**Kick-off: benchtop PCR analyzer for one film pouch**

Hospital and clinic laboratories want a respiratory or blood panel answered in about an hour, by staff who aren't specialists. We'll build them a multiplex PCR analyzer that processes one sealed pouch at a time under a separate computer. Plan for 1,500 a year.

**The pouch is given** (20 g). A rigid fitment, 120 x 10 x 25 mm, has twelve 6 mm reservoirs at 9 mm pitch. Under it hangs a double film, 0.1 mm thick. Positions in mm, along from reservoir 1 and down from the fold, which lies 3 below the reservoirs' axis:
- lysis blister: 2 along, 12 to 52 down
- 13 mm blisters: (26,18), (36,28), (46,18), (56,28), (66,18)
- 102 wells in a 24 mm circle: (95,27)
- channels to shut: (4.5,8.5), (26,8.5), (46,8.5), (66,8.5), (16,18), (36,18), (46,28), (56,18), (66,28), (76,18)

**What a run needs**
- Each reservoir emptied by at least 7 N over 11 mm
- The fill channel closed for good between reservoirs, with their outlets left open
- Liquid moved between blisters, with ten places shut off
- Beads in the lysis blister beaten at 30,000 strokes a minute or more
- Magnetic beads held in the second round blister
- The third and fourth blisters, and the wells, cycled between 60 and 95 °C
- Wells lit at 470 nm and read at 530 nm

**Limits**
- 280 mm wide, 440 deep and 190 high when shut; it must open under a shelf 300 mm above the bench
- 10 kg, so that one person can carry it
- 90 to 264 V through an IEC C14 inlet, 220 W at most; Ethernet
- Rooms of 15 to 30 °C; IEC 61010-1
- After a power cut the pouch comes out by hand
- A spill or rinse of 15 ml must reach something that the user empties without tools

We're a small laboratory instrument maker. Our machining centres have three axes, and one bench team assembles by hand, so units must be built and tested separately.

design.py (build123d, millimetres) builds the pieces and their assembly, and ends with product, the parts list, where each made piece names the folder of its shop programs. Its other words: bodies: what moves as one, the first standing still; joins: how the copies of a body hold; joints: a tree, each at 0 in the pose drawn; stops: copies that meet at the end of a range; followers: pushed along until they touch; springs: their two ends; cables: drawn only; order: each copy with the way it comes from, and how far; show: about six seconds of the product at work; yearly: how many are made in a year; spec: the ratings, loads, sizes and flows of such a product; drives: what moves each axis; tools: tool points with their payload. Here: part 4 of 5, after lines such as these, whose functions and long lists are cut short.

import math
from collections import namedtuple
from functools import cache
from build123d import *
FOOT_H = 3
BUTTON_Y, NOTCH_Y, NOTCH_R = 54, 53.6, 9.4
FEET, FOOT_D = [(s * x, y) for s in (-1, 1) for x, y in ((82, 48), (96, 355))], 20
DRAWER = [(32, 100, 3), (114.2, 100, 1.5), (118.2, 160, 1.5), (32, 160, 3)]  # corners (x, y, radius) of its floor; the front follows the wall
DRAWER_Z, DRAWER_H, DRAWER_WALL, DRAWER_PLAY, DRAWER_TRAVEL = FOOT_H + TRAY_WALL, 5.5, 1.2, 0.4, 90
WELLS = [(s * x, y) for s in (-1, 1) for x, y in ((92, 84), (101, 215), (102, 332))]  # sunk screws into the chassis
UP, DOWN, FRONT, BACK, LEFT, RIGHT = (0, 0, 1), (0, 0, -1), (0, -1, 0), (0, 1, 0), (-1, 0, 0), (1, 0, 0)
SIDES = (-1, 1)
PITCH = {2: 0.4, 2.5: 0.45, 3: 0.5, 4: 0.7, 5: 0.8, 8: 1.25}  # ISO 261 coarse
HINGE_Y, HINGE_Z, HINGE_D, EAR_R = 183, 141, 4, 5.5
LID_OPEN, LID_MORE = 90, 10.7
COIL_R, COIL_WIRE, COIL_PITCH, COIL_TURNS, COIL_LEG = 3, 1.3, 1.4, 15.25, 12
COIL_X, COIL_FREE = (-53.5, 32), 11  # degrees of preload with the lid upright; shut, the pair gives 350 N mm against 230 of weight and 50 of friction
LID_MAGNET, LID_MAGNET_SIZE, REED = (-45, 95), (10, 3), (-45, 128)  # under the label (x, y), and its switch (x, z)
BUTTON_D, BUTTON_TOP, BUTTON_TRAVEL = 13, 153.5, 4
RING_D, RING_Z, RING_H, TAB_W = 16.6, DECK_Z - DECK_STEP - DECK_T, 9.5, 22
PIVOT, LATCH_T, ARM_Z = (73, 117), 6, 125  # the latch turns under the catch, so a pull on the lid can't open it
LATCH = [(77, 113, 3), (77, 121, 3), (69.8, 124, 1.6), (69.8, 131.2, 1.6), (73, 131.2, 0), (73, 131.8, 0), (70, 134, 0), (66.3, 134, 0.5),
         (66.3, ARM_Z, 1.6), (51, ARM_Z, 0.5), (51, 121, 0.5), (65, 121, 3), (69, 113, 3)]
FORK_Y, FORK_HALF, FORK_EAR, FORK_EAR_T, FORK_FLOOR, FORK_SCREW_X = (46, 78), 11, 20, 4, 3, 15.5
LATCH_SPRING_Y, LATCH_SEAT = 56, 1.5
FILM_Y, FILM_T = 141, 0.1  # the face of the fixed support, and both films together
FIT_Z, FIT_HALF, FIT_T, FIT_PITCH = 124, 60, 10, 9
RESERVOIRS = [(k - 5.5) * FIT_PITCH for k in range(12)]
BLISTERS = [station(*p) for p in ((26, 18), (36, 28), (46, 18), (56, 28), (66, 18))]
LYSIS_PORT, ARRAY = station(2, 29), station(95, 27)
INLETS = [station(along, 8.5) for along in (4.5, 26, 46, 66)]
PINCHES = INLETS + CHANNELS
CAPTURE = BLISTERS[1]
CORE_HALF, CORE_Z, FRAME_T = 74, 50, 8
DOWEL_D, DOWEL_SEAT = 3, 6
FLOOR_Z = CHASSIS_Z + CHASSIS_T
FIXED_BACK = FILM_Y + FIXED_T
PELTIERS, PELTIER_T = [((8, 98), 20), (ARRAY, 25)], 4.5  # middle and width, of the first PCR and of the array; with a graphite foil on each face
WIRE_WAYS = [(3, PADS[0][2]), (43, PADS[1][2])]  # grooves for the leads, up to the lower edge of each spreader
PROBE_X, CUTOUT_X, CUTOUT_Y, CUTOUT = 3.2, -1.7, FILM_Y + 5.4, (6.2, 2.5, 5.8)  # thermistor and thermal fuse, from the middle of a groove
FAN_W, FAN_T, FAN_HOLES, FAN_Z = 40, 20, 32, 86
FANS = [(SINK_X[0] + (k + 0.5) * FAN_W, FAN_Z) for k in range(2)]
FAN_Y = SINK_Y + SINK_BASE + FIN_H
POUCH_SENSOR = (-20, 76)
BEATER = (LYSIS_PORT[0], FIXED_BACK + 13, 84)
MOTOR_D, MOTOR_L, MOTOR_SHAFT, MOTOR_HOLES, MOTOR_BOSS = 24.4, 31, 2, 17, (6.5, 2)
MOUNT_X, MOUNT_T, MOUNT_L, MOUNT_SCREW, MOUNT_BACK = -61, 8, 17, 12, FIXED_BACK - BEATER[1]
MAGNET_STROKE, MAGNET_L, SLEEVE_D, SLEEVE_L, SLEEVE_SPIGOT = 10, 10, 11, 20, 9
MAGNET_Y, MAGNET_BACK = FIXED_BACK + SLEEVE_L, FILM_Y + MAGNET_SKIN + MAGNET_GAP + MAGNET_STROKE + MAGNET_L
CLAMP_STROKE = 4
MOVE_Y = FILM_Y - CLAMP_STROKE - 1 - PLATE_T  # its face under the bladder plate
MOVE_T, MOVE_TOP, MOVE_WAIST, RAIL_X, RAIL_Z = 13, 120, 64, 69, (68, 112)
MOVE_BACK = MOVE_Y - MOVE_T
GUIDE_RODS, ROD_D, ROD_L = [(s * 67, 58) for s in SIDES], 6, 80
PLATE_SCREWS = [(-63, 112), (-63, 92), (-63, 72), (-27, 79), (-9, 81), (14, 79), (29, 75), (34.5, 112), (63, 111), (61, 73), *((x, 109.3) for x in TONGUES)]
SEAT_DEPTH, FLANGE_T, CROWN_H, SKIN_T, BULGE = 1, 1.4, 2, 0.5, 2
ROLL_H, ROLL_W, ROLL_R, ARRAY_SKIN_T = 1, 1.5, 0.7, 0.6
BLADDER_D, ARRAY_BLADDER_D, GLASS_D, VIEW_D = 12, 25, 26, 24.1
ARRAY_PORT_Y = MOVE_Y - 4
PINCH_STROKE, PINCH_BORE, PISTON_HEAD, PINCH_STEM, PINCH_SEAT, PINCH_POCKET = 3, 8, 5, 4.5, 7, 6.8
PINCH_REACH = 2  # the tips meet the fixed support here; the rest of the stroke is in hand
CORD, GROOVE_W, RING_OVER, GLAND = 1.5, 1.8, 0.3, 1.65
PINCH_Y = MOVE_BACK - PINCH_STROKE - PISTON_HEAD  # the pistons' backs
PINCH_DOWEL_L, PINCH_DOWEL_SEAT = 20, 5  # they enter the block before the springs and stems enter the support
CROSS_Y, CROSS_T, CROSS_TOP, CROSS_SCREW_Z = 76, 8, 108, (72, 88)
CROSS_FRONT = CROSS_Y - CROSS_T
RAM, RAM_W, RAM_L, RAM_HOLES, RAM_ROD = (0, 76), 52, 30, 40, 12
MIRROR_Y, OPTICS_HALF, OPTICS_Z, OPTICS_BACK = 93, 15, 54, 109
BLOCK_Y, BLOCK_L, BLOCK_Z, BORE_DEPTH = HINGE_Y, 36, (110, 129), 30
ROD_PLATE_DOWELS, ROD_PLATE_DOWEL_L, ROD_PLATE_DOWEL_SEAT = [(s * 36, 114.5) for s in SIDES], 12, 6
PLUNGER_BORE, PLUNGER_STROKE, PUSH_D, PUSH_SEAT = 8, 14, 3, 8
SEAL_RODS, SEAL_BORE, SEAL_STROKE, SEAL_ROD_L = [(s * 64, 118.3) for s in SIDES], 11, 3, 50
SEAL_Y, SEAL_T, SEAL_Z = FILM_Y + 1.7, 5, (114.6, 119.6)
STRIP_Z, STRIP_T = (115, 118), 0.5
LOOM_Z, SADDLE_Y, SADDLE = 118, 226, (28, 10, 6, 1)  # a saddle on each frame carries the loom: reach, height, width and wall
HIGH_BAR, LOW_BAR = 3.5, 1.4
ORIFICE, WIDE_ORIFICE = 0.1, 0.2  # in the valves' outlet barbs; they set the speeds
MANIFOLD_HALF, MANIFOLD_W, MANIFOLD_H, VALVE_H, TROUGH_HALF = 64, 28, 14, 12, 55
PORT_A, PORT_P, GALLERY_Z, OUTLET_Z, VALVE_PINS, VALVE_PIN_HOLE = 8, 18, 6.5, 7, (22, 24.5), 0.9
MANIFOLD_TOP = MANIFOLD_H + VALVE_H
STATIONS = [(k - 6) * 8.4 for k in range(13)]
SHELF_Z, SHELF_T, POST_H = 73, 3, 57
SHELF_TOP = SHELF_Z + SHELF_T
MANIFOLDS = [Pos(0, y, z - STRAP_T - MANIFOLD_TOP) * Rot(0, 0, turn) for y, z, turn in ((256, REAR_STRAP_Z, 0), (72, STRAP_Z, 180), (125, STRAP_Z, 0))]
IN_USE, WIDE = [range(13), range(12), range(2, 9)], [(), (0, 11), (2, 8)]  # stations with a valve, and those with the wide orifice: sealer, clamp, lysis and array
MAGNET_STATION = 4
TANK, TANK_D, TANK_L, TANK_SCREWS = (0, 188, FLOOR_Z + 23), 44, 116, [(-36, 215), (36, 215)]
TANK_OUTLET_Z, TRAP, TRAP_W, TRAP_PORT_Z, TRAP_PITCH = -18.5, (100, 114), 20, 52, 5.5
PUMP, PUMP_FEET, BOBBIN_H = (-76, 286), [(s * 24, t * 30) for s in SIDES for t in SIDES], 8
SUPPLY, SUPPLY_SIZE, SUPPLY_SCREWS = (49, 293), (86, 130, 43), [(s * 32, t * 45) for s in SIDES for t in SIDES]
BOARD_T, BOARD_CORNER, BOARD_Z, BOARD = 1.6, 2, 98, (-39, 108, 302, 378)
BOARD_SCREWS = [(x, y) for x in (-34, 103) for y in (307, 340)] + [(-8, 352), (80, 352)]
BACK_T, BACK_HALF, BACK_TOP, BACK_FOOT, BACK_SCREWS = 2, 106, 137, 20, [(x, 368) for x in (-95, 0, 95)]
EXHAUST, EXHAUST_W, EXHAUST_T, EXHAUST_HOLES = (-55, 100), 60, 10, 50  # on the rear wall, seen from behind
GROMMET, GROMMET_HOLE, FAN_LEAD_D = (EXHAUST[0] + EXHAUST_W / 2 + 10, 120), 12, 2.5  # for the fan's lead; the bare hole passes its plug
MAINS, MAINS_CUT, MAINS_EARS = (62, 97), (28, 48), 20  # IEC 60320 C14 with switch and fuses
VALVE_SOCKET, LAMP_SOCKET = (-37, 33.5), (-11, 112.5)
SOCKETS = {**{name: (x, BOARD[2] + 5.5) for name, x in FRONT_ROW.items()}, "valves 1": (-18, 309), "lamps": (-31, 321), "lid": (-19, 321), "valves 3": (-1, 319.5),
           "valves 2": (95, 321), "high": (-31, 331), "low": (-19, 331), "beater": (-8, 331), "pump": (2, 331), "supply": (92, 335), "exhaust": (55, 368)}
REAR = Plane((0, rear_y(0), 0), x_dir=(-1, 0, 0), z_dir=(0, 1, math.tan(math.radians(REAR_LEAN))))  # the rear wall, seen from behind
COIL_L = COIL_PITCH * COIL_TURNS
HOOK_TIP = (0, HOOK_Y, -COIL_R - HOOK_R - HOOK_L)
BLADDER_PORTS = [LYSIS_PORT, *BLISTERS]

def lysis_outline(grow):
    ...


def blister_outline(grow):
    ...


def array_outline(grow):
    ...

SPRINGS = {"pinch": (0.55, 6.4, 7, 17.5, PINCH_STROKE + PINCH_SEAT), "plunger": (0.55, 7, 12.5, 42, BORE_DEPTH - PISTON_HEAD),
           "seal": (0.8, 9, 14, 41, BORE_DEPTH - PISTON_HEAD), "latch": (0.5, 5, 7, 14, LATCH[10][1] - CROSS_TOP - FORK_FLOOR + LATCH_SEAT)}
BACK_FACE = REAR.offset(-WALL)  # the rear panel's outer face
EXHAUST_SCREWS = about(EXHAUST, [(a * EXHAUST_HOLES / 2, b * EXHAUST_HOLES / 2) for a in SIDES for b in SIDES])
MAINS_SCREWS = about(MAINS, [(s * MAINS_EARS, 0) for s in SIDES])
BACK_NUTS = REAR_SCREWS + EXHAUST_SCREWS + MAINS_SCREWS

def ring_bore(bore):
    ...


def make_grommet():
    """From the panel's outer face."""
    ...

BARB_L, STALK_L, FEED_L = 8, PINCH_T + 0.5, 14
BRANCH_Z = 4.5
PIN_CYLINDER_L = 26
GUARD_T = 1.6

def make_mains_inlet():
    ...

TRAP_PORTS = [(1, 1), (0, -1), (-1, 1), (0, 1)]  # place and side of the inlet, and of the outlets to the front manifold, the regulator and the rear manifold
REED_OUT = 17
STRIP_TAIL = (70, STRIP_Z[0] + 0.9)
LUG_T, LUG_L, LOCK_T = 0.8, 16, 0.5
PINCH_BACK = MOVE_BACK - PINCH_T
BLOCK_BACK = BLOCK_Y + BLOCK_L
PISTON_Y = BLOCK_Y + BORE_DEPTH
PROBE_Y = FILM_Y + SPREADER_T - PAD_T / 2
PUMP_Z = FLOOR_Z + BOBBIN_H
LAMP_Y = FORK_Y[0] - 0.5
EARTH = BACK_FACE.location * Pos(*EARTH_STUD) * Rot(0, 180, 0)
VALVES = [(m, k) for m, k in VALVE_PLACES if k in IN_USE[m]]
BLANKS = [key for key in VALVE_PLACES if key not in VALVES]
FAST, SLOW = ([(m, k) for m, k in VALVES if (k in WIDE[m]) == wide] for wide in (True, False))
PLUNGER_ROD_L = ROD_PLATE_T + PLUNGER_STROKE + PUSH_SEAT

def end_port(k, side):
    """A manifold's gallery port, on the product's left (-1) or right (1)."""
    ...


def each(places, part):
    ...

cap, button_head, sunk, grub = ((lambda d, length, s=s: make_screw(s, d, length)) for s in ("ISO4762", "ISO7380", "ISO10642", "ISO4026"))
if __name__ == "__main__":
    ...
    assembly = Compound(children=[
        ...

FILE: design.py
        *each([BACK_FACE.location * Pos(*p, EXHAUST_T + GUARD_T) for p in EXHAUST_SCREWS], button_head(3, 16)),  # Exhaust screw
        BACK_FACE.location * Pos(*GROMMET) * make_grommet(),  # Fan grommet-1
        BACK_FACE.location * Pos(*MAINS) * make_mains_inlet(),  # Mains inlet-1
        *each([BACK_FACE.location * Pos(*p, 3) for p in MAINS_SCREWS], button_head(3, 8)),  # Inlet screw
    ])


# ---------------------------------------------------------------- the product
def named(piece, last, first=1):
    return [f"{piece}-{k}" for k in range(first, last + 1)]


def made(name, material, finish, **more):
    return {name: {"folder": name.lower().replace(" ", "_"), "material": material, "finish": finish, **more}}


def unit(name, finish, grams, *threads, **more):
    """A bought unit; a thread is (male, d, from, to)."""
    listed = [{"male": male, "d": d, "pitch": PITCH[d], "from": list(a), "to": list(b)} for male, d, a, b in threads]
    return {"bought": name, "finish": finish, "grams": grams, **({"threads": listed} if listed else {}), **more}


def stud(d, length):
    return True, d, (0, 0, 0), (0, 0, -length)


SHELL, ALLOY, SHEET, STAINLESS = "PC-ABS V0", "aluminium 6061-T6", "aluminium 5052-H32", "stainless steel 304"
BLACK, BRIGHT = "#151517 anodised", "aluminium"
SCREWS = {"ISO4762": {"Bar screw": "M3x10", "Fork screw": "M3x10", "Lamp board screw": "M2.5x6", "Frame screw": "M3x14", "Stage fan screw": "M3x60",
                      "Pinch block screw": "M3x16", "Clamp rod screw": "M5x16", "Optics screw": "M3x12", "Camera screw": "M2x6", "LED screw": "M3x8",
                      "Rod plate screw": "M3x10", "Compressor screw": "M3x6", "Core screw": "M4x10", "Supply screw": "M3x8", "Stage screw": "M3x14", "Strap screw": "M3x8",
                      "Beater cover screw": "M2.5x6"},
          "ISO7380": {"Rim screw": "M3x8", "Panel screw": "M3x8", "Tray screw": "M4x8", "Cylinder screw": "M4x40", "Mirror cover screw": "M2.5x5",
                      "Valve board screw": "M3x6", "Tank screw": "M4x8", "Shelf screw": "M4x8", "Board screw": "M3x6", "Rear panel screw": "M3x6",
                      "Exhaust screw": "M3x16", "Inlet screw": "M3x8", "Trap screw": "M3x6"},
          "ISO10642": {"Rear screw": "M3x8", "Deck screw": "M3x10", "Catch screw": "M2.5x6", "Face screw": "M3x8", "Sink screw": "M3x12", "Mount screw": "M3x16",
                       "Motor screw": "M3x12", "Plate screw": "M2.5x8", "Manifold screw": "M3x10", "Drip tray screw": "M3x8"},
          "ISO4026": {"Hinge set screw": "M3x3", "Beater set screw": "M2x3"}}
BEATER_MOTOR = "brushed DC motor 370 size, 7.2 V 2 A 17000 rpm"
CLAMP_CYLINDER = "compact air cylinder, bore 40, spring return, with long rod"
PIN_CYLINDER = "pin air cylinder, bore 6, stroke 10, spring return 1.4 to 3.9 N, 2 to 7 bar, M8 nose"
BARB = unit("hose barb M3 for 1.5 mm bore, with seal", "brass", 0.6, stud(3, 3))
ELBOW = unit("swivel elbow hose barb M3 for 1.5 mm bore, with seal", "brass", 1.2, stud(3, 3))

PIECES = {
    **made("Base tray", SHELL, "#e4e4e0 plastic"), **made("Cover", SHELL, "#ebebe8 plastic"), **made("Nose panel", SHELL, "#b0b2b3 plastic"),
    **made("Screw lug", SHELL, "#ebebe8 plastic"), **made("Drip tray", SHELL, "#303032 plastic"), **made("Spill drawer", "PP", "#e4e4e0 plastic"),
    **made("Cradle gasket", "foam", "#1c1c1e rubber"), **made("Drain tube", "PVC", "#6f7377 plastic"), **made("Beater cover", SHEET, BRIGHT), **made("Light pipe", "acrylic", "clear"),
    **made("Mirror cover", SHEET, BLACK), **made("Light tube", ALLOY, BLACK),
    **made("Status window", "acrylic", "#1d241d plastic"), **made("Deck", SHELL, "#303032 plastic"), **made("Light ring", "acrylic", "clear"),
    **made("Button", ALLOY, BLACK), **made("Lid", ALLOY, BLACK), **made("Lid label", "PET", "#c9cbd0 plastic"), **made("Backing bar", "aluminium 6063-T6", BLACK),
    **made("Catch", "brass C260", "brass"), **made("Hinge bush", "acetal (POM)", "white plastic"), **made("Lid spring", "spring steel", "blackened steel"),
    **made("Latch fork", ALLOY, BLACK), **made("Latch", STAINLESS, "stainless steel"), **made("Latch spring", STAINLESS, "stainless steel"),
    **made("Side frame", ALLOY, BLACK), **made("Fixed support", ALLOY, BLACK), **made("Face plate", "phenolic laminate", "#8a6a3c plastic"),
    **made("First spreader", "copper", "copper"), **made("Array spreader", "copper", "copper"), **made("Heat sink", "aluminium 6063-T6", BRIGHT),
    **made("Motor mount", ALLOY, BRIGHT), **made("Beater bar", STAINLESS, "stainless steel"), **made("Magnet sleeve", "brass C360", "brass"),
    **made("Movable support", ALLOY, BLACK), **made("Bladder plate", SHEET, BLACK), **made("Lysis bladder", "silicone", "#b5502e rubber", flexible=True),
    **made("Blister bladder", "silicone", "#b5502e rubber", flexible=True), **made("Array bladder", "silicone", "clear", flexible=True),
    **made("Pinch block", ALLOY, BRIGHT), **made("Inlet piston", "brass C360", "brass"), **made("Inlet blade", "PA6-GF30", "black plastic"),
    **made("Pinch piston", "brass C360", "brass"), **made("Pinch spring", STAINLESS, "stainless steel"), **made("Cross plate", ALLOY, BLACK),
    **made("Optics housing", ALLOY, BLACK), **made("Cradle", ALLOY, BLACK), **made("Fitment guide", "aluminium 6063-T6", BLACK), **made("Plunger block", ALLOY, BLACK),
    **made("Rod plate", ALLOY, BLACK), **made("Plunger piston", "brass C360", "brass"), **made("Plunger spring", STAINLESS, "stainless steel"),
    **made("Seal piston", "brass C360", "brass"), **made("Seal spring", STAINLESS, "stainless steel"), **made("Seal bar", STAINLESS, "stainless steel"),
    **made("Manifold", ALLOY, BRIGHT), **made("Valve strap", SHEET, BRIGHT), **made("Chassis", SHEET, BRIGHT), **made("Shelf", SHEET, BRIGHT),
    **made("Rear panel", "galvanised steel DX51D", "#dcdedb paint"), **made("Controller board", "FR4", "green"), **made("Valve board", "FR4", "green"), **made("Lamp board", "FR4", "green"),
    **{name: {"bought": f"{standard} {size}"} for standard, screws in SCREWS.items() for name, size in screws.items()},
    "Foot": {"bought": f"FOOT {FOOT_D}x{FOOT_H}"}, "Insert": {"bought": "INSERT M3x4"}, "Lamp board washer": {"bought": "NYLON M2.5"},
    "Latch pin": {"bought": "ISO2338 3x20"}, "Pinch dowel": {"bought": f"ISO2338 3x{PINCH_DOWEL_L}"}, "Rod plate dowel": {"bought": f"ISO2338 3x{ROD_PLATE_DOWEL_L}"},
    "Frame dowel": {"bought": f"ISO2338 {DOWEL_D}x{FRAME_T + DOWEL_SEAT}"}, "Optics dowel": {"bought": f"ISO2338 {DOWEL_D}x{2 * DOWEL_SEAT}"},
    "Rim sleeve": unit("flanged steel compression limiter for M3, 4.2 x 2.5, flange 8 x 0.8", "zinc steel", 0.4),
    "Drawer pad": unit("self-adhesive silicone sponge strip 66 x 8 x 1.5", "#1c1c1e rubber", 0.3, material="foam"),
    "Fan grommet": unit("split rubber grommet for a 12 mm hole in 2 mm sheet, bore 2.5", "#d4d6d3 rubber", 0.8, material="rubber"),
    "Plunger rod": {"bought": f"ISO2338 3x{PLUNGER_ROD_L}"}, "Seal rod": {"bought": f"ISO2338 3x{SEAL_ROD_L}"},
    **{f"{name} O-ring": {"bought": f"ORING {ring_bore(bore):g}x{CORD}"} for name, bore in (("Seal", SEAL_BORE), ("Plunger", PLUNGER_BORE), ("Pinch", PINCH_BORE))},
    "Clinch nut": {"bought": "CLINCH M3"}, "Lid magnet": {"bought": "MAGNET 10x3"},
    "Earth stud": {"bought": "STUD M4x10"}, "Earth nut": {"bought": "ISO4032 M4"}, "Earth terminal": unit("crimp ring terminal M4 for 1 mm2", "tin", 0.7),
    "Earth lock washer": unit("toothed lock washer DIN 6798 A 4.3", "zinc steel", 0.14),
    "Seal elbow": ELBOW, "Array elbow": ELBOW,
    "Seal tee": unit("swivel tee hose barb M3 for 1.5 mm bore, with seal", "brass", 1.3, stud(3, 3)),
    "Wave washer": unit("single-turn wave spring for a 9 bore, of 0.2 strip, 1.5 free, 26 N at 1", "stainless steel", 0.03, flexible=True),
    "Hinge rod": unit("hardened and ground stainless shaft 4 h6 x 164", "blackened steel", 16),
    "Guide rod": unit(f"hardened and ground stainless shaft {ROD_D} h6 x {ROD_L}", "stainless steel", 17.5),
    "Guide bush": unit("polymer plain bush 6 x 8 x 12, bore D11 when pressed in", "#d8c98a plastic", 0.4),
    "Disc spring": unit("disc springs DIN 2093 6 x 3.2 x 0.3, two nested, 0.75 free, 240 N at 0.65", "blackened steel", 0.1),
    "Sink washer": unit("insulating washer of glass laminate 7 x 3.2 x 1", "#b9b06a plastic", 0.06),
    "Wire saddle": unit("self-adhesive nylon wire saddle 28 x 10", "white plastic", 0.6),
    "Thermistor": unit("NTC thermistor probe 10k, 1.5 x 6.5", "black plastic", 0.03),
    "Thermal fuse": unit("radial thermal fuse 133 C, 3 A", "white ceramic", 0.3),
    "Seal cushion": unit("self-adhesive silicone sponge strip 120 x 3.5 x 1", "#b5502e rubber", 0.2, material="foam"),
    "First Peltier": unit("Peltier module 20 x 20 x 4.5 with graphite faces and sealed edges, 24 V 2 A, for thermal cycling", "white ceramic", 7),
    "Array Peltier": unit("Peltier module 25 x 25 x 4.5 with graphite faces and sealed edges, 24 V 2.5 A, for thermal cycling", "white ceramic", 11),
    "Stage fan": unit("fan 40 x 20, 24 V 2.4 W, with tacho", "black plastic", 32),
    "Exhaust fan": unit("fan 60 x 10, 24 V 2 W, with tacho", "black plastic", 30),
    "Fan guard": unit("wire fan guard 60", "chrome", 10),
    "Pouch sensor": unit("reflective optical sensor M5, 24 V", "stainless steel", 5, stud(5, 7)),
    "Lid switch": unit("reed switch in a threaded barrel M5 x 25, 24 V, closes at 1.5 mT", "stainless steel", 4, stud(5, CROSS_T)),
    "Beater motor": unit(BEATER_MOTOR, "zinc steel", 52, *((False, 3, (0, s * MOTOR_HOLES / 2, 0), (0, s * MOTOR_HOLES / 2, -5)) for s in SIDES)),
    "Beater shaft": unit(BEATER_MOTOR, "steel", 1.5),
    "Magnet cylinder": unit(PIN_CYLINDER, "nickel", 13, (True, 8, (0, 0, 0), (0, 0, 8))),
    "Magnet rod": unit(PIN_CYLINDER, "stainless steel", 2, (True, 3, (0, 0, MAGNET_Y - MAGNET_BACK), (0, 0, MAGNET_Y - MAGNET_BACK + 4))),
    "Magnet": unit("neodymium pot magnet 6 x 10, M3", "nickel", 2, (False, 3, (0, 0, 0), (0, 0, 4))),
    "Clamp cylinder": unit(CLAMP_CYLINDER, BRIGHT, 190),
    "Clamp rod": unit(CLAMP_CYLINDER, "stainless steel", 90, (False, 5, (0, 0, 0), (0, 0, 12))),
    "Array window": unit("optical window 26 x 3", "clear", 4, material="glass"),
    "Dichroic mirror": unit("dichroic mirror 28 x 38 x 1, passes blue, reflects green", "clear", 3, material="glass"),
    "Emission filter": unit("band-pass filter 530 nm, 25 x 2", "clear", 2.5, material="glass"),
    "Excitation filter": unit("band-pass filter 470 nm, 18 x 2", "clear", 1.3, material="glass"),
    # It keeps the frames itself and sends only the brightness of the 102 wells; its lens is focused and locked on a jig before it goes in.
    "Camera": unit("monochrome smart board camera with processor, 32 MB frame memory and M12 lens, USB, 5 V 1 W", "black plastic", 25),
    "Blue LED": unit("blue LED module 470 nm 1 W with collimator", BRIGHT, 9),
    "Seal heater": unit("impulse seal band with 13 hot pads and plated cold bridges, on mica, under PTFE, 24 V 40 W, with thermistor and thermal fuse", "#c9a46a plastic", 2),
    "Support barb": BARB, "Block barb": BARB,
    **{name: unit(f"hose barb M3 for 1.5 mm bore, with seal and {d} mm orifice", "brass", 0.6, stud(3, 3)) for name, d in (("Outlet barb", ORIFICE), ("Wide outlet barb", WIDE_ORIFICE))},
    "Bladder fitting": unit("long hose barb M3 for 1.5 mm bore, with seal", "brass", 2, stud(3, 3)),
    "Feed barb": unit("hose barb M8 for 3 mm bore, with seal", "brass", 5, stud(8, 6)),
    "Valve": unit("3/2 solenoid valve 8 mm, 24 V 0.5 W, 7 bar, manifold mount with sealed spigots", "#20242c plastic", 9),
    "Valve blank": unit("blanking plate for 8 mm valve station", "black plastic", 2),
    "Relief valve": unit("air relief valve 4 bar, M8", "brass", 14, stud(8, 6)),
    "Pressure sensor": unit("pressure sensor 0 to 6 bar, 5 V, M8", "stainless steel", 16, stud(8, 6)),
    "Regulator": unit("miniature air regulator set to 1.4 bar, turning on a swivel stud M8", "brass", 55, stud(8, 6)),
    "Air tank": unit("anodised aluminium air reservoir 0.15 l, 10 bar, on feet, with its outlet barb at the floor", BRIGHT, 190, (False, 5, (-TANK_L / 2, 0, -6), (6 - TANK_L / 2, 0, -6))),
    "Air filter": unit("in-line air filter 5 um, M5", "#3a62a8 plastic", 12, stud(5, 5)),
    "Water trap": unit("miniature air line water trap with automatic float drain, 10 bar, on a bracket, with an inlet barb and three outlet barbs", BRIGHT, 70),
    "Compressor": unit("miniature piston compressor 24 V 25 W, 4.5 bar, 5 l/min", "#3c3f44 paint", 480),
    "Rubber mount": unit("rubber bobbin mount 10 x 8, M3 male and female", "black rubber", 2.5, stud(3, 5), (False, 3, (0, 0, BOBBIN_H), (0, 0, BOBBIN_H - 5))),
    "Power supply": unit("enclosed medical power supply, 90 to 264 V in, 24 V 250 W out", "zinc steel", 600, *((False, 3, (*p, 0), (*p, 5)) for p in SUPPLY_SCREWS)),
    "Shelf pillar": unit(f"hexagon standoff M4 x {POST_H}, male and female", "nickel", 18, stud(4, 5), (False, 4, (0, 0, POST_H), (0, 0, POST_H - 8))),
    "Board pillar": unit("hexagon standoff M3 x 22, male and female", "nickel", 4, stud(3, 5), (False, 3, (0, 0, BOARD_Z - SHELF_TOP), (0, 0, BOARD_Z - SHELF_TOP - 8))),
    "Ethernet jack": unit("RJ45 jack with magnetics", "nickel", 6),
    "Mains inlet": unit("IEC 60320 C14 inlet 250 V 10 A with two-pole switch, two fuses and filter", "black plastic", 60),
}

PLUNGERS = [f"plunger {k + 1}" for k in range(len(RESERVOIRS))]
PINCHERS = [f"pinch {k + 1}" for k in range(len(PINCHES))]
PINCH_COPIES = named("Inlet piston", 4) + named("Pinch piston", 6)
# Bladders: name, copy, middle, width, and the area under pressure.
BLADDERS = [("lysis bladder", "Lysis bladder-1", LYSIS_PORT, 16, lysis_outline(-SKIN_T).area),
            *((f"bladder {k + 1}", f"Blister bladder-{k + 1}", p, BLADDER_D, blister_outline(-SKIN_T).area) for k, p in enumerate(BLISTERS)),
            ("array bladder", "Array bladder-1", ARRAY, ARRAY_BLADDER_D, array_outline(-ARRAY_SKIN_T).area)]
BLADDER_SWING = {name: round(math.degrees(math.asin(BULGE / width)), 1) for name, _, _, width, _ in BLADDERS}
ROLLED = [name for name, *_ in BLADDERS[:-1]]
CROWN_Y = MOVE_Y - SEAT_DEPTH + CROWN_H


RING_DRAG = 0.08  # N for each mm round a floating ring under pressure; vented, it drags a third of that
AIR_FLOW = 158000  # mm3 of free air a second through each mm2 of a choked orifice, for each bar absolute


def spring_force(kind, stroke):
    wire, outer, coils, free, fitted = SPRINGS[kind]
    return 70000 * wire ** 4 / (8 * (outer - wire) ** 3 * coils) * (free - fitted + stroke)


def thrust(bore, spring):
    """The bore's area at the high pressure, less the spring at the end of the stroke and the seal's drag."""
    return round(math.pi * bore ** 2 / 4 * HIGH_BAR / 10 - spring - math.pi * bore * RING_DRAG, 1)


def air_speed(area, load, orifice=ORIFICE, bar=HIGH_BAR):
    """In mm a second: what the orifice passes, at the pressure that the load asks."""
    return round(AIR_FLOW * (bar + 1) * math.pi * orifice ** 2 / 4 / (area + 10 * load))


def piston_drive(joint, by, bore, spring, orifice=ORIFICE, count=1):
    area, force = math.pi * bore ** 2 / 4, thrust(bore, spring)
    return air_drive(joint, by, count * force, air_speed(count * area, count * (area * HIGH_BAR / 10 - force), orifice))


def slide(name, on, at, axis, travel):
    return {"name": name, "type": "slide", "on": on, "moves": name, "at": list(at), "axis": axis, "range": [0, travel]}


def air_drive(joint, by, newtons, speed):
    return {"joint": joint, "by": by, "rated": newtons, "peak": round(newtons * 1.15, 2), "speed": speed}


def coil(copy, on, start, body, end):
    return {"copy": copy, "from": [on, list(start)], "to": [body, list(end)]}


BODIES = {
    "frame": [],
    "lid": ["Lid-1", "Lid label-1", "Lid magnet-1", "Backing bar-1", "Catch-1", "Hinge rod-1", "Hinge set screw-1", *named("Bar screw", 2), *named("Catch screw", 2)],
    "button": ["Button-1"], "latch": ["Latch-1"], "drawer": ["Spill drawer-1"],
    "clamp": ["Movable support-1", "Bladder plate-1", "Seal cushion-1", "Array window-1", "Pinch block-1", "Clamp rod-1", "Clamp rod screw-1", "Light tube-1", "Array elbow-1", *named("Guide bush", 2),
              *named("Plate screw", len(PLATE_SCREWS)), *named("Pinch block screw", 4), *named("Pinch dowel", 2), *named("Support barb", 10),
              *named("Bladder fitting", 6), *named("Pinch spring", 10)],
    "beater": ["Beater shaft-1", "Beater bar-1", "Beater set screw-1"],
    "magnet": ["Magnet rod-1", "Magnet-1"],
    "sealer": ["Seal bar-1", "Seal heater-1", *named("Seal rod", 2), *named("Seal piston", 2), *named("Seal O-ring", 2)],
    **{name: [f"{piece}-{k + 1}" for piece in ("Plunger piston", "Plunger rod", "Plunger O-ring")] for k, name in enumerate(PLUNGERS)},
    **{name: [PINCH_COPIES[k], f"Pinch O-ring-{k + 1}", *[f"Inlet blade-{k + 1}"] * (k < len(INLETS))] for k, name in enumerate(PINCHERS)},
    **{name: [copy] for name, copy, *_ in BLADDERS},
}

JOINTS = [
    # The button is needed only to open the lid: in shutting, the catch pushes the latch aside
    {"name": "lid", "type": "hinge", "on": "frame", "moves": "lid", "at": [0, HINGE_Y, HINGE_Z], "axis": RIGHT, "range": [-LID_MORE, LID_OPEN],
     "after": {"button": BUTTON_TRAVEL}, "holds_by": ["Wave washer-1", "Lid-1"]},
    {**slide("button", "frame", (0, BUTTON_Y, RING_Z + 4), DOWN, BUTTON_TRAVEL), "holds_by": ["Latch-1", "Button-1"]},
    {"name": "latch", "type": "hinge", "on": "frame", "moves": "latch", "at": [0, *PIVOT], "axis": RIGHT, "range": [0, 14]},
    {**slide("drawer", "frame", (DRAWER[1][0], (DRAWER[0][1] + DRAWER[3][1]) / 2, DRAWER_Z + DRAWER_H / 2), RIGHT, DRAWER_TRAVEL), "comes_out": True, "holds_by": ["Drawer pad-1", "Spill drawer-1"]},
    slide("clamp", "frame", (RAM[0], MOVE_BACK + 6, GUIDE_RODS[0][1]), BACK, CLAMP_STROKE),
    {"name": "beater", "type": "hinge", "on": "frame", "moves": "beater", "at": list(BEATER), "axis": RIGHT},
    slide("magnet", "frame", (CAPTURE[0], MAGNET_Y, CAPTURE[1]), FRONT, MAGNET_STROKE),
    slide("sealer", "frame", (0, BLOCK_Y, SEAL_RODS[0][1]), FRONT, SEAL_STROKE),
    *(slide(name, "frame", (x, PISTON_Y - 3, FIT_Z), FRONT, PLUNGER_STROKE) for name, x in zip(PLUNGERS, RESERVOIRS)),
    *(slide(name, "clamp", (x, PINCH_Y + 2, z), BACK, PINCH_STROKE) for name, (x, z) in zip(PINCHERS, PINCHES)),
    *({"name": name, "type": "hinge", "on": "clamp", "moves": name, "at": [x - width / 2 + SKIN_T, CROWN_Y - SKIN_T / 2, z], "axis": UP,
       "range": [0, BLADDER_SWING[name]], "flexes": copy} for name, copy, (x, z), width, _ in BLADDERS),
]

DRIVES = [
    piston_drive("clamp", ["Clamp cylinder-1", "Clamp rod-1"], 40, 25, WIDE_ORIFICE),
    {"joint": "beater", "by": ["Beater motor-1", "Beater shaft-1"], "rated": 0.006, "peak": 0.01, "speed": 16500 * 6},  # its converter gives 3 A at most
    piston_drive("magnet", ["Magnet cylinder-1", "Magnet rod-1"], 6, 3.9),
    piston_drive("sealer", ["Plunger block-1", "Seal piston-1"], SEAL_BORE, spring_force("seal", SEAL_STROKE), WIDE_ORIFICE, 2),
    *(piston_drive(name, ["Plunger block-1", f"Plunger piston-{k + 1}"], PLUNGER_BORE, spring_force("plunger", PLUNGER_STROKE)) for k, name in enumerate(PLUNGERS)),
    *(piston_drive(name, ["Pinch block-1", copy], PINCH_BORE, spring_force("pinch", PINCH_STROKE)) for name, copy in zip(PINCHERS, PINCH_COPIES)),
    *(air_drive(name, ["Movable support-1", copy], round(area * LOW_BAR / 10 * width / 2000, 2), round(math.degrees(speed / width)))
      for name, copy, _, width, area in BLADDERS for speed in [air_speed(area, area * LOW_BAR / 20, ORIFICE if width == BLADDER_D else WIDE_ORIFICE, LOW_BAR)]),
]

COILS = [
    *(coil(f"Lid spring-{k + 1}", "frame", Vector(x, HINGE_Y, HINGE_Z) + HOOK_TIP, "lid", (x + COIL_L, HINGE_Y + COIL_R, HINGE_Z + COIL_LEG)) for k, x in enumerate(COIL_X)),
    coil("Latch spring-1", "frame", (0, LATCH_SPRING_Y, CROSS_TOP + FORK_FLOOR - LATCH_SEAT), "latch", (0, LATCH_SPRING_Y, LATCH[10][1])),
    *(coil(f"Plunger spring-{k + 1}", "frame", (x, BLOCK_Y, FIT_Z), PLUNGERS[k], (x, PISTON_Y - PISTON_HEAD, FIT_Z)) for k, x in enumerate(RESERVOIRS)),
    *(coil(f"Seal spring-{k + 1}", "frame", (x, BLOCK_Y, z), "sealer", (x, PISTON_Y - PISTON_HEAD, z)) for k, (x, z) in enumerate(SEAL_RODS)),
    *(coil(f"Pinch spring-{k + 1}", "clamp", (x, MOVE_BACK + PINCH_SEAT, z), PINCHERS[k], (x, PINCH_Y + PISTON_HEAD, z)) for k, (x, z) in enumerate(PINCHES)),
]


def joined(how, copies, hosts):
    hosts = [hosts] * len(copies) if isinstance(hosts, str) else hosts
    return [[copy, host, how] for copy, host in zip(copies, hosts)]


JOINS = [
    *joined("glue", named("Foot", 4), "Base tray-1"), *joined("press", named("Insert", 9), [*named("Screw lug", 4), "Cover-1"] + ["Nose panel-1"] * 4),
    *joined("glue", named("Screw lug", 4), "Cover-1"),
    ["Light pipe-1", "Status window-1", "glue"], ["Drawer pad-1", "Chassis-1", "glue"], ["Fan grommet-1", "Rear panel-1", "snap"],
    # The gaskets are of closed-cell silicone sponge with an adhesive back.
    *joined("glue", [*named("Cradle gasket", 2), "Drain tube-1"], "Cradle-1"), *joined("press", named("Optics dowel", 2), "Cross plate-1"),
    *joined("press", named("Frame dowel", 12), [host for _ in SIDES for host in ("Fixed support-1", "Cradle-1", "Plunger block-1") for _ in range(2)]),
    ["Status window-1", "Nose panel-1", "glue"], ["Light ring-1", "Deck-1", "glue"], ["Lid label-1", "Lid-1", "glue"], ["Lid magnet-1", "Lid-1", "glue"],
    *joined("press", named("Hinge bush", 2), named("Side frame", 2)), ["Latch pin-1", "Latch fork-1", "press"],
    # thermal adhesive
    *joined("glue", named("Thermistor", 2) + named("Thermal fuse", 2), ["First spreader-1", "Array spreader-1"] * 2),
    *joined("glue", named("Wire saddle", 2), named("Side frame", 2)), ["Light tube-1", "Movable support-1", "glue"], *joined("press", named("Rod plate dowel", 2), "Plunger block-1"),
    ["Magnet sleeve-1", "Fixed support-1", "press"], *joined("press", named("Guide bush", 2) + named("Pinch dowel", 2), "Movable support-1"),
    *joined("press", named("Guide rod", 2), "Cross plate-1"), ["Array window-1", "Movable support-1", "glue"], ["Excitation filter-1", "Cross plate-1", "glue"],
    *joined("glue", ["Dichroic mirror-1", "Emission filter-1"], "Optics housing-1"), *joined("glue", named("Inlet blade", 4), named("Inlet piston", 4)),
    *joined("press", named("Plunger rod", 12), named("Plunger piston", 12)), *joined("press", named("Seal rod", 2), named("Seal piston", 2)),
    *joined("press", named("Seal rod", 2), "Seal bar-1"), ["Seal heater-1", "Seal bar-1", "glue"], ["Seal cushion-1", "Bladder plate-1", "glue"],
    *joined("solder", named("Valve", len(VALVES)), [f"Valve board-{m + 1}" for m, _ in VALVES]), ["Ethernet jack-1", "Controller board-1", "solder"],
    *joined("press", ["Earth stud-1", *named("Clinch nut", len(BACK_NUTS))], "Rear panel-1"),
]


def put(copies, way=None, travel=30, **more):
    step = {"put": [copies] if isinstance(copies, str) else copies, **more}
    return {**step, "from": list(way), "travel": travel} if way else step


def group(name, *steps):
    return {"group": name, "steps": list(steps)}


def manifold_group(k, *fittings):
    def its(piece, stations):
        return [f"{piece}-{n}" for n, (m, _) in enumerate(stations, 1) if m == k]
    return group(f"manifold {k + 1}", put(f"Manifold-{k + 1}"), put(its("Outlet barb", SLOW) + its("Wide outlet barb", FAST), BACK if k == 1 else FRONT, 10), *fittings,
                 put(its("Valve", VALVES) + its("Valve blank", BLANKS), UP), put(f"Valve board-{k + 1}", UP), put(named("Valve board screw", 2 * k + 2, 2 * k + 1), UP),
                 put(f"Valve strap-{k + 1}", UP), put(named("Manifold screw", 2 * k + 2, 2 * k + 1), UP))


def piston_group(name, piston, ring):
    return group(name, put(piston), put(ring, in_place="opened"))


ORDER = [
    # The thermal stages are built and wired on the bench, and go into the fixed support from behind as one module.
    group("beater", put("Motor mount-1"), put(["Beater motor-1", "Beater shaft-1"], LEFT), put(named("Motor screw", 2), RIGHT), put("Beater bar-1", RIGHT), put("Beater set screw-1", FRONT, 15),
          put("Beater cover-1", RIGHT), put(named("Beater cover screw", 2), RIGHT)),
    group("magnet", put(["Magnet cylinder-1", "Magnet rod-1"]), put("Magnet-1", FRONT)),
    *(group(f"{name.lower()} stage", put(f"{name} spreader-1"), put([f"Thermistor-{k}", f"Thermal fuse-{k}"], DOWN, 10)) for k, name in enumerate(("First", "Array"), 1)),
    group("stages", put("Heat sink-1"), put(["First Peltier-1", "Array Peltier-1"], FRONT), put("@first stage", FRONT), put("@array stage", FRONT),
          put(named("Disc spring", 4), BACK, 40), put(named("Stage screw", 4), BACK, 55), put("Stage fan-1", BACK), put("Stage fan-2", BACK), put(named("Stage fan screw", 4), BACK, 70),
          put(named("Sink washer", 3), FRONT)),
    group("fixed", put("Fixed support-1"), put("Magnet sleeve-1", BACK), put("@stages", BACK, 40), put(named("Sink screw", 3), FRONT), put("Face plate-1", FRONT),
          put(named("Face screw", 4), FRONT), put("Pouch sensor-1", BACK, 40), put("@magnet", BACK, 40), put("@beater", BACK, 40), put(named("Mount screw", 2), FRONT),
          put("Drip tray-1", DOWN), put(named("Drip tray screw", 2), DOWN)),
    # Each pinch piston goes into its greased bore in plain view; the filled block then slides along its dowels onto the movable support.
    *(piston_group(name, *BODIES[name][:2]) for name in PINCHERS),
    group("pinch block", put("Pinch block-1"), put(named("Support barb", 10), FRONT), *(put(f"@{name}", BACK) for name in PINCHERS), put(named("Pinch spring", 10), BACK)),
    group("pinch unit", put("Movable support-1"), put(named("Guide bush", 2) + named("Pinch dowel", 2) + ["Light tube-1"], FRONT), put("Array window-1", BACK),
          put("@pinch block", FRONT), put(named("Pinch block screw", 4), FRONT), put(named("Inlet blade", 4), BACK), put(named("Bladder fitting", 6), FRONT), put("Array elbow-1", DOWN)),
    group("optics", put("Optics housing-1"), put("Emission filter-1", DOWN), put("Camera-1", DOWN), put(named("Camera screw", 2), DOWN), put("Dichroic mirror-1", (0, -1, 1)),
          put("Mirror cover-1", UP, 45), put(named("Mirror cover screw", 2), RIGHT)),
    group("latch", put("Latch fork-1"), put("Latch spring-1", UP), put("Latch-1", UP), put("Latch pin-1", RIGHT), put(named("Lamp board washer", 2), FRONT), put("Lamp board-1", FRONT),
          put(named("Lamp board screw", 2), FRONT)),
    # The pinch unit gets its hoses before it goes onto its rods.
    group("front", put("Cross plate-1"), put(named("Guide rod", 2) + named("Optics dowel", 2) + ["Excitation filter-1"], BACK), put("@optics", BACK, 80), put(named("Optics screw", 2) + ["Blue LED-1"], FRONT),
          put(named("LED screw", 2), FRONT), put("Lid switch-1", BACK), put(["Clamp cylinder-1", "Clamp rod-1"], FRONT, 60),
          put(named("Cylinder screw", 4), FRONT, 50), put("@latch", UP), put(named("Fork screw", 2), UP), put("@pinch unit", BACK, 50), put("Clamp rod screw-1", BACK),
          *(put(copy, BACK) for _, copy, *_ in BLADDERS), put("Bladder plate-1", BACK), put(named("Plate screw", len(PLATE_SCREWS)), BACK), put("Seal cushion-1", BACK)),
    # The rod plate goes on its dowels over the springs alone; each rod is then pressed into its piston through the plate.
    *(piston_group(name, f"Plunger piston-{k}", f"Plunger O-ring-{k}") for k, name in enumerate(PLUNGERS, 1)),
    *(piston_group(f"seal {k}", f"Seal piston-{k}", f"Seal O-ring-{k}") for k in (1, 2)),
    group("plungers", put("Plunger block-1"), put([*named("Block barb", 12), "Seal elbow-1", "Seal tee-1"], BACK), put(named("Rod plate dowel", 2), FRONT),
          *(put(f"@{name}", FRONT, 40) for name in (*PLUNGERS, "seal 1", "seal 2")), put(named("Plunger spring", 12) + named("Seal spring", 2), FRONT, 40), put("Rod plate-1", FRONT),
          put(named("Rod plate screw", 4), FRONT), put(named("Plunger rod", 12) + named("Seal rod", 2), FRONT, 40), put("Seal bar-1", FRONT), put("Seal heater-1", FRONT)),
    manifold_group(0, put("Feed barb-1", RIGHT), put("Relief valve-1", LEFT)), manifold_group(1, put("Feed barb-2", RIGHT), put("Pressure sensor-1", LEFT)),
    manifold_group(2, put("Regulator-1", RIGHT), put("Pressure sensor-2", LEFT)),
    # All 32 hoses end on the core: they are pushed on and leak-tested on the bench while it is open above and below, and stay on when it is lifted out.
    group("deck", put("Deck-1"), put("Light ring-1", UP), put("Button-1", DOWN)),
    group("lid", put("Lid-1"), put("Lid magnet-1", FRONT), put("Lid label-1", FRONT), put(["Backing bar-1", "Catch-1"], FRONT), put(named("Bar screw", 2) + named("Catch screw", 2), FRONT)),
    group("cradle", put("Cradle-1"), put("Drain tube-1", DOWN), put("Cradle gasket-1", FRONT), put("Cradle gasket-2", BACK)),
    # Each unit's dowels go in through the frame before its screws do.
    group("core", put("@fixed"), put("@front", FRONT), put("Side frame-1", LEFT), put(named("Frame dowel", 2), LEFT), put(named("Frame screw", 4), LEFT),
          put("@cradle", UP, 100), put(named("Frame dowel", 4, 3), LEFT), put(named("Frame screw", 6, 5), LEFT), put("@plungers", path=[[0, 0, 4], [7, 0, 4], [7, 0, 50]]),
          put(named("Frame dowel", 6, 5), LEFT), put(named("Fitment guide", 2), UP), put(named("Frame screw", 10, 7), LEFT), put("Side frame-2", RIGHT), put(named("Frame dowel", 12, 7), RIGHT),
          put(named("Frame screw", 20, 11), RIGHT), put("Wire saddle-1", LEFT), put("Wire saddle-2", RIGHT), *(put(f"@manifold {k}", DOWN, 70) for k in (1, 2, 3)),
          put(named("Strap screw", 6), DOWN), put("Hinge bush-1", RIGHT, 16), put("Hinge bush-2", LEFT, 16), put("@deck", UP), put(named("Deck screw", 4), UP),
          put("Wave washer-1", path=[[3, 0, 0], [3, 0, 30]]), put("Wave washer-2", path=[[-3, 0, 0], [-3, 0, 30]]), put(named("Lid spring", 2), UP),
          put("@lid", path=[[0, 3, 0], [0, 3, 40]]), put("Hinge rod-1", RIGHT, 170), put("Hinge set screw-1", FRONT, 6)),
    # The chassis is wired, with its fan and mains inlet, and tested before the housing goes on.
    group("tank", put("Air tank-1"), put("Air filter-1", LEFT)),
    group("rear", put("Rear panel-1"), put(named("Clinch nut", len(BACK_NUTS)), -REAR.z_dir), put("Earth stud-1", REAR.z_dir), put("Earth terminal-1", -REAR.z_dir), put("Earth lock washer-1", -REAR.z_dir),
          put("Earth nut-1", -REAR.z_dir), put(["Exhaust fan-1", "Mains inlet-1"], REAR.z_dir, 40), put("Fan grommet-1", REAR.z_dir), put("Fan guard-1", REAR.z_dir),
          put(named("Exhaust screw", 4) + named("Inlet screw", 2), REAR.z_dir)),
    group("controller", put("Controller board-1"), put("Ethernet jack-1", UP)),
    group("chassis", put("Chassis-1"), put("Drawer pad-1", DOWN), put("@tank", UP), put(named("Tank screw", 2), UP), put("Water trap-1", UP), put(named("Trap screw", 2), UP),
          put(named("Rubber mount", 4), UP), put("Compressor-1", UP), put(named("Compressor screw", 4), UP),
          put("@rear", UP), put(named("Rear panel screw", 3), UP), put("Power supply-1", UP, 50), put(named("Supply screw", 4), DOWN),
          put(named("Shelf pillar", 4), UP), put("Shelf-1", UP), put(named("Shelf screw", 4), UP), put(named("Board pillar", len(BOARD_SCREWS)), UP),
          put("@core", UP, 80), put(named("Core screw", 4), DOWN), put("@controller", path=[[0, -3, 0], [0, -3, 45]]), put(named("Board screw", len(BOARD_SCREWS)), UP)),
    # housing
    group("status light", put("Status window-1"), put("Light pipe-1", BACK)),
    group("nose", put("Nose panel-1"), put(named("Insert", 9, 6), DOWN), put("@status light", FRONT, 45)),
    *(group(f"lug {k}", put(f"Screw lug-{k}"), put(f"Insert-{k}", DOWN)) for k in range(1, 5)),
    group("hood", put("Cover-1"), put("Insert-5", DOWN), *(put(f"@lug {k}", DOWN) for k in range(1, 5)), put("@nose", UP, 150), put(named("Panel screw", 4), DOWN)),
    put("Base tray-1"), put(named("Foot", 4), DOWN), put("@chassis", UP), put(named("Tray screw", len(WELLS)), DOWN), put("@hood", UP, 240),
    put(named("Rear screw", 4), REAR.z_dir), put(named("Rim sleeve", 5), DOWN), put(named("Rim screw", 5), DOWN), put("Spill drawer-1", RIGHT, DRAWER_TRAVEL + 5),
]

# ---------------------------------------------------------------- hoses and wires
BEND = 3.2  # radius of a cable's bends, in diameters
HOSE_D, AIR_LINE_D, SHEATH_D, LEAD_D, RIBBON_T = 2.5, 4.5, 3, 1.6, 1
BOARD_TOP, LOOM_Y = BOARD_Z + BOARD_T, 288  # where the loom fans out to the sockets
RISER_Y, UNDER_Z = 229, 64  # wires from the stages pass between heat sink and tank, and rise behind the plunger block
PIN_PITCH = 2.5
PAIR = (("red", -0.5), ("black", 0.5))  # the two leads of a load, and their pins


def cable(d, finish, *corners, last="frame"):
    """A cable along straight runs with round bends; its last bend and end ride on the body named."""
    points = [Vector(c) for c in corners]
    ways = [(b - a).normalized() for a, b in zip(points, points[1:])]
    stations = [(points[0], ways[0])]
    for corner, a, b in zip(points[1:], ways, ways[1:]):
        if (angle := a.get_angle(b)) > 1:
            back = BEND * d * math.tan(math.radians(angle / 2))
            stations += [(corner - a * back, a), (corner + b * back, b)]
    stations.append((points[-1], ways[-1]))
    bodies = ["frame"] * (len(stations) - 3) + [last] * 3
    return {"d": d, "finish": finish, "through": [[body, [round(v, 2) for v in at], [round(v, 3) for v in way]] for body, (at, way) in zip(bodies, stations)]}


def hose(*corners, last="frame"):
    return cable(HOSE_D, "#dfe6ea plastic", *corners, last=last)


def air_line(*corners):
    return cable(AIR_LINE_D, "#2f62b8 plastic", *corners)


def wire(d, finish, socket, lane, *corners, pin=0, last="frame"):
    """From a socket of the controller along its lane of the loom, and on by the corners."""
    x, y = SOCKETS[socket]
    x += pin * PIN_PITCH
    fan_out = [(lane, LOOM_Y, LOOM_Z)] if lane is not None else []
    return cable(d, f"{finish} plastic", (x, y, BOARD_TOP), (x, y, LOOM_Z), *fan_out, *corners, last=last)


def outlet(manifold, station, out=BARB_L):
    """A point on the axis of a valve's outlet barb."""
    return tuple((MANIFOLDS[manifold] * Pos(STATIONS[station], -out, OUTLET_Z)).position)

def support_hose(start, turn, at, tip_y):
    """Up from a valve, past the clamp's rod, to a barb on the movable support; the higher the barb, the further forward its hose rises."""
    x, z = at
    lane, side = 88.5 + (INLETS[0][1] - z) / 5, x if abs(x) > 10 else math.copysign(10, x)
    return hose(start, (start[0], turn or lane, start[2]), (side, lane, 46), (side, lane, z - 17), (x, lane, z), (x, tip_y, z), last="clamp")


def stage_wire(d, finish, socket, pin, lane, x, y, z):
    """Down behind the plunger block, forward under the heat sink, and up a groove of the fixed support."""
    lane += pin * (d + 0.2)
    return wire(d, finish, socket, lane, (lane, RISER_Y, LOOM_Z), (lane, RISER_Y, UNDER_Z), (x, 176, UNDER_Z), (x, 163, 56), (x, y, 56), (x, y, z), pin=pin)


def fuse_link(x, z, peltier_z):
    """The thermal fuse's second lead, bent round to the Peltier."""
    low, start, end = z - CUTOUT[2] - 3, (x + CUTOUT_X + 1.5, CUTOUT_Y), (x + CUTOUT_X - 1.5, PELTIER_Y)
    return cable(0.6, "red plastic", (*start, z - CUTOUT[2]), (*start, low), (*end, low), (*end, peltier_z))


def rear_wire(socket, lane, x, y, z):
    """Down behind the plunger block and forward to a lead that faces the rear."""
    return wire(SHEATH_D, "black", socket, lane, (lane, RISER_Y, LOOM_Z), (x, RISER_Y, z), (x, y, z))


def valve_socket(manifold, below=0):
    return tuple((MANIFOLDS[manifold] * Pos(*VALVE_SOCKET, MANIFOLD_TOP - below)).position)


def port(manifold, side, out):
    return tuple((end_port(manifold, side) * Pos(0, 0, out)).position)


def trap_port(k, y=None):
    """The tip of one of the trap's barbs, or a point on its axis."""
    place, side = TRAP_PORTS[k]
    return TRAP[0] + place * TRAP_PITCH, y or TRAP[1] + side * (TRAP_W / 2 + BARB_L), FLOOR_Z + TRAP_PORT_Z


def mains_core(finish, k, *corners, above=0):
    """From a tab on the back of the mains inlet."""
    start = BACK_FACE.from_local_coords((MAINS[0] + 8 * k, MAINS[1] - 14 + above, -30))
    return cable(2.5, f"{finish} plastic", start, start - REAR.z_dir * 11, *corners)


PELTIER_Y, PELTIER_Z = FIXED_BACK - 1.5, [z - width / 2 for (_, z), width in PELTIERS]
STAGES = list(zip(("first", "array"), (0, 45), WIRE_WAYS, PELTIER_Z))
PINCH_ORDER = sorted(PINCHES, reverse=True)  # the front manifold's stations run from right to left
BLADDER_ORDER = sorted(BLADDER_PORTS)
PLUNGER_STATIONS = [k for k in IN_USE[0] if k != MAGNET_STATION]
MAGNET_PORT = (CAPTURE[0], MAGNET_Y + PIN_CYLINDER_L + 6, CAPTURE[1])
ARRAY_PORT = (ARRAY[0] - BARB_L, ARRAY_PORT_Y, MOVE_WAIST - BRANCH_Z)
TEE = (SEAL_RODS[1][0], BLOCK_BACK + BRANCH_Z, SEAL_RODS[1][1])
RAM_PORT = (RAM[0] - RAM_W / 2 - BARB_L, CROSS_FRONT - RAM_L + 7, RAM[1])
PUMP_PORT = (PUMP[0] + 9, PUMP[1] - 56, PUMP_Z + 39)
FILTER_PORT = (-TANK_L / 2 - 36, TANK[1], TANK[2] - 6)
TANK_PORT = (TANK_L / 2 + BARB_L, TANK[1], TANK[2] + TANK_OUTLET_Z)
BOARD_GAP_Y = BOARD[2] - 3.5  # between the controller and the rear valve board
REGULATOR_X, REGULATOR_Y, GALLERY = port(2, 1, 28)
TERMINAL_Z, MAINS_Y, OUTPUT_Y = FLOOR_Z + 22, SUPPLY[1] + SUPPLY_SIZE[1] / 2 - 4.5, SUPPLY[1] - SUPPLY_SIZE[1] / 2 + 4.5
LUG = [(EARTH * Pos(0, LUG_L + k, BACK_T + 2.2)).position for k in (10, 0)]

# Rails: mains 90 to 264 V through the inlet's switch, fuses and filter (brown, blue; green and yellow to the earth stud and to the supply) feeds the supply.
#   24 V 10.4 A from the supply (red, black) to the controller board, behind its 10 A fuse. Each lead that leaves the board has a fuse or a current limit of its own.
#   7.2 V 2 A and 5 V 1 A from two step-down converters on that board, and 3.3 V 0.4 A from a regulator on the 5 V.
# Loads, each on a socket of its own; only sockets of the same duty take the same plug:
#   first and array Peltier, 24 V 2 and 2.5 A: a DRV8874 bridge each (1.2 and 1.9 W hot), held to 3 A, with 33 uH and 10 uF to ground in each leg; red and black leads with a thermal fuse in the red
#   their thermistors and the sealer's: ADC inputs behind 1k and 100 nF, on the converter's own filtered 3.3 V; twisted white leads, in lanes 12 from the Peltiers'
#   compressor, 24 V 1.1 A (3 A at the start): slow 2 A fuse, low-side MOSFET with flyback diode, red and black leads
#   beater, 7.2 V 2 A, and seal heater, 24 V 1.7 A with a 2.5 A fuse and its thermistor: low-side MOSFETs that the lid switch holds off while the lid is open; red and black leads
#   32 valves, 24 V 21 mA each: two TPIC6B595 on each valve board, grey ribbon from the controller behind a 0.5 A PTC; without power, and in reset, every valve vents its actuator
#   two stage fans and the exhaust fan, 24 V 0.1 A each, behind two 0.5 A PTCs: they always run, with a tacho input each, black leads; the exhaust fan's leaves the side of its frame and comes in by the grommet
#   blue LED, 350 mA from 5 V: constant-current driver, red and black leads; camera: USB, 5 V 0.2 A; both behind a 0.75 A PTC
#   lid switch (a reed under a magnet in the lid) and pouch sensor, 24 V: digital inputs, 0.1 A PTC; status and button lamps and two pressure sensors, 5 V: 0.1 A PTC
#   There is no stop button; the mains switch cuts all.
# Air: compressor, filter, tank at 3.5 bar, water trap; from the trap to the manifolds of plungers, magnet and pinches, and through the regulator at 1.4 bar to the bladder manifold.
CABLES = [
    air_line(PUMP_PORT, (PUMP_PORT[0], 201, 67), (-109, 201, 67), (-109, *FILTER_PORT[1:]), FILTER_PORT),
    air_line(TANK_PORT, (trap_port(0)[0], *TANK_PORT[1:]), trap_port(0, 168), trap_port(0)),
    air_line(trap_port(1), trap_port(1, 80), port(1, 1, TRAP[0] - MANIFOLD_HALF), port(1, 1, FEED_L)),
    air_line(trap_port(2), trap_port(2, 176), (REGULATOR_X, 176, GALLERY), (REGULATOR_X, REGULATOR_Y + 16, GALLERY)),
    air_line(trap_port(3), trap_port(3, 160), (99, 240, port(0, 1, 0)[2]), port(0, 1, 99 - MANIFOLD_HALF), port(0, 1, FEED_L)),
    *(hose(outlet(0, k), outlet(0, k, 19), (x, outlet(0, k, 19)[1], FIT_Z), (x, BLOCK_BACK + BARB_L, FIT_Z)) for k, x in zip(PLUNGER_STATIONS, RESERVOIRS)),
    hose(outlet(0, MAGNET_STATION), outlet(0, MAGNET_STATION, 24), (CAPTURE[0], MAGNET_PORT[1] + 10, CAPTURE[1]), MAGNET_PORT),
    *(support_hose(outlet(1, k + 1), None, at, PINCH_BACK - BARB_L) for k, at in enumerate(PINCH_ORDER)),
    *(support_hose(outlet(2, k), 108, at, MOVE_BACK - STALK_L - BARB_L) for k, at in zip(IN_USE[2], BLADDER_ORDER)),
    hose(outlet(2, 8), outlet(2, 8, 17), (STATIONS[8], 108, ARRAY_PORT[2]), (STATIONS[8], *ARRAY_PORT[1:]), ARRAY_PORT, last="clamp"),
    hose(outlet(1, 11), outlet(1, 11, 17), (-STATIONS[11], 89, 47.8), (-STATIONS[11] - 3, 58, 47.8), (-STATIONS[11] - 3, *RAM_PORT[1:]), RAM_PORT),
    hose(outlet(1, 0), outlet(1, 0, 24), (88, 96, 30), (88, 96, 70), (88, 232, 80), (*TEE[:2], 96), (*TEE[:2], TEE[2] - BARB_L)),
    hose((TEE[0] - BARB_L, *TEE[1:]), (BARB_L - TEE[0], *TEE[1:])),
    # mains and 24 V
    *(mains_core(finish, k, (-MAINS[0] - 8 * k, 340, z), (-20, 340, z), (x, MAINS_Y, z), (x, MAINS_Y, TERMINAL_Z)) for finish, k, x, z in (("brown", 0, 44, 63), ("blue", -1, 36, 66))),
    mains_core("#7fb03a", 1, (LUG[0].X, 340, LUG[0].Z), *LUG),
    mains_core("#7fb03a", 0.5, (-MAINS[0] - 4, 346, 60.5), (-20, 344, 60.5), (52, MAINS_Y, 60.5), (52, MAINS_Y, TERMINAL_Z), above=6),
    *(wire(3, finish, "supply", lane, (lane, 246, LOOM_Z), (lane, 246, z), (x, OUTPUT_Y, z), (x, OUTPUT_Y, TERMINAL_Z), pin=pin)
      for finish, pin, lane, x, z in (("red", -1, 104, 62, 67), ("black", 1, 107.5, 54, 63))),
    # stages
    *(stage_wire(LEAD_D, "red", f"{name} peltier", -0.5, lane, x + CUTOUT_X - 1.5, CUTOUT_Y, z - CUTOUT[2]) for name, lane, (x, z), _ in STAGES),
    *(fuse_link(x, z, peltier_z) for _, _, (x, z), peltier_z in STAGES),
    *(stage_wire(LEAD_D, "black", f"{name} peltier", 0.5, lane, x + 1, PELTIER_Y, peltier_z) for name, lane, (x, _), peltier_z in STAGES),
    *(stage_wire(0.6, "white", f"{name} sensor", pin, lane + 12, x + PROBE_X + 0.8 * pin, PROBE_Y, z - 2) for name, lane, (x, z), _ in STAGES for _, pin in PAIR),
    *(rear_wire(socket, x + 14, x + 17, FAN_Y + FAN_T, z - 10) for socket, (x, z) in zip(("first fan", "array fan"), FANS)),
    rear_wire("pouch", -22, POUCH_SENSOR[0], FIXED_BACK + 16, POUCH_SENSOR[1]),
    # valve boards
    wire(RIBBON_T, "grey", "valves 1", None, *((SOCKETS["valves 1"][0], BOARD_GAP_Y, z) for z in (LOOM_Z, valve_socket(0, 18)[2])), valve_socket(0, 18), valve_socket(0)),
    wire(RIBBON_T, "grey", "valves 2", 100, (100, 100, LOOM_Z), (92, valve_socket(1)[1], 60), (92, *valve_socket(1, 18)[1:]), valve_socket(1, 18), valve_socket(1)),
    wire(RIBBON_T, "grey", "valves 3", -36, (-36, RISER_Y, LOOM_Z), (-36, RISER_Y, UNDER_Z), (-66, 197, UNDER_Z), (-66, 171, UNDER_Z), (-66, 171, valve_socket(2, 18)[2]),
         valve_socket(2, 18), valve_socket(2)),
    # down the right side
    *(wire(d, finish, "sealer", 87 + pin * LEAD_D, (87 + pin * LEAD_D, 185, LOOM_Z), (108, y + 20, z), (88, y, z), (STRIP_TAIL[0], y, z), pin=pin, last="sealer")
      for d, finish, pin, dy, dz in ((LEAD_D, "red", -1.5, 0, -0.8), (LEAD_D, "black", -0.5, 0, 0.8), (0.6, "white", 0.5, 0.8, 0), (0.6, "white", 1.5, -0.8, 0))
      for y, z in [(SEAL_Y - STRIP_T / 2 + dy, STRIP_TAIL[1] + dz)]),
    *(wire(LEAD_D, finish, "blue led", lane, (lane, 215, LOOM_Z), (lane, 180, 104), (lane, 48, z), (ARRAY[0], 48, z), (ARRAY[0], CROSS_FRONT - 9, z), pin=pin)
      for finish, pin in PAIR for lane, z in [(92 + 1.8 * pin, ARRAY[1] + 4 * pin)]),
    wire(SHEATH_D, "black", "camera", 96, (96, 215, LOOM_Z), (96, 101, 90), (96, 101, 31), (ARRAY[0] + 5, 101, 31), (ARRAY[0] + 5, 101, OPTICS_Z - 12)),
    # down the left side
    *(wire(1, "black", "lid", lane, (lane, y, LOOM_Z), (-60, y, LOOM_Z), (x, y, REED[1]), (x, CROSS_Y + REED_OUT, REED[1]), pin=pin - 0.5)
      for _, pin in PAIR for lane, x, y in [(-88 + 1.2 * pin, REED[0] + 2 * pin, 102 + 1.2 * pin)]),
    wire(SHEATH_D, "white", "lamps", -92, (-92, LAMP_Y - BOARD_T - 2, LAMP_SOCKET[1]), (LAMP_SOCKET[0], LAMP_Y - BOARD_T - 2, LAMP_SOCKET[1])),
    wire(SHEATH_D, "grey", "high", -98.5, (-98.5, 100, LOOM_Z), port(1, -1, 98.5 - MANIFOLD_HALF), port(1, -1, 24)),
    wire(SHEATH_D, "grey", "low", -102, (-102, port(2, -1, 0)[1], LOOM_Z), port(2, -1, 102 - MANIFOLD_HALF), port(2, -1, 24)),
    *(wire(LEAD_D, finish, "beater", lane, (lane, BEATER[1], LOOM_Z), (lane, BEATER[1], z), (MOUNT_X - MOTOR_L - 4, BEATER[1], z), pin=pin)
      for finish, pin in PAIR for lane, z in [(-106 - 2 * pin, BEATER[2] - 16 * pin)]),
    # at the rear
    *(wire(LEAD_D, finish, "pump", None, (x, 345, LOOM_Z), (x, 345, PUMP_Z + 20), (x, PUMP[1] + 48, PUMP_Z + 20), pin=pin) for finish, pin in PAIR for x in [PUMP[0] - 6 + 4 * pin]),
    wire(FAN_LEAD_D, "black", "exhaust", None, *(BACK_FACE.from_local_coords((x, GROMMET[1], out))
                                                 for x, out in ((GROMMET[0], -20), (GROMMET[0], EXHAUST_T - 1.5), (EXHAUST[0] + EXHAUST_W / 2, EXHAUST_T - 1.5)))),
]


def every(names, value):
    return {name: value for name in names}


def squeeze(*names):
    return {name: round(swing * (1 - ROLL_H / BULGE * (name in ROLLED)), 1) * (name in names) for name, swing in BLADDER_SWING.items()}


PINCH_SHUT, SEAL_SHUT = PINCH_REACH - FILM_T, round(SEAL_Y - STRIP_T - FILM_Y - FILM_T, 1)  # on the film
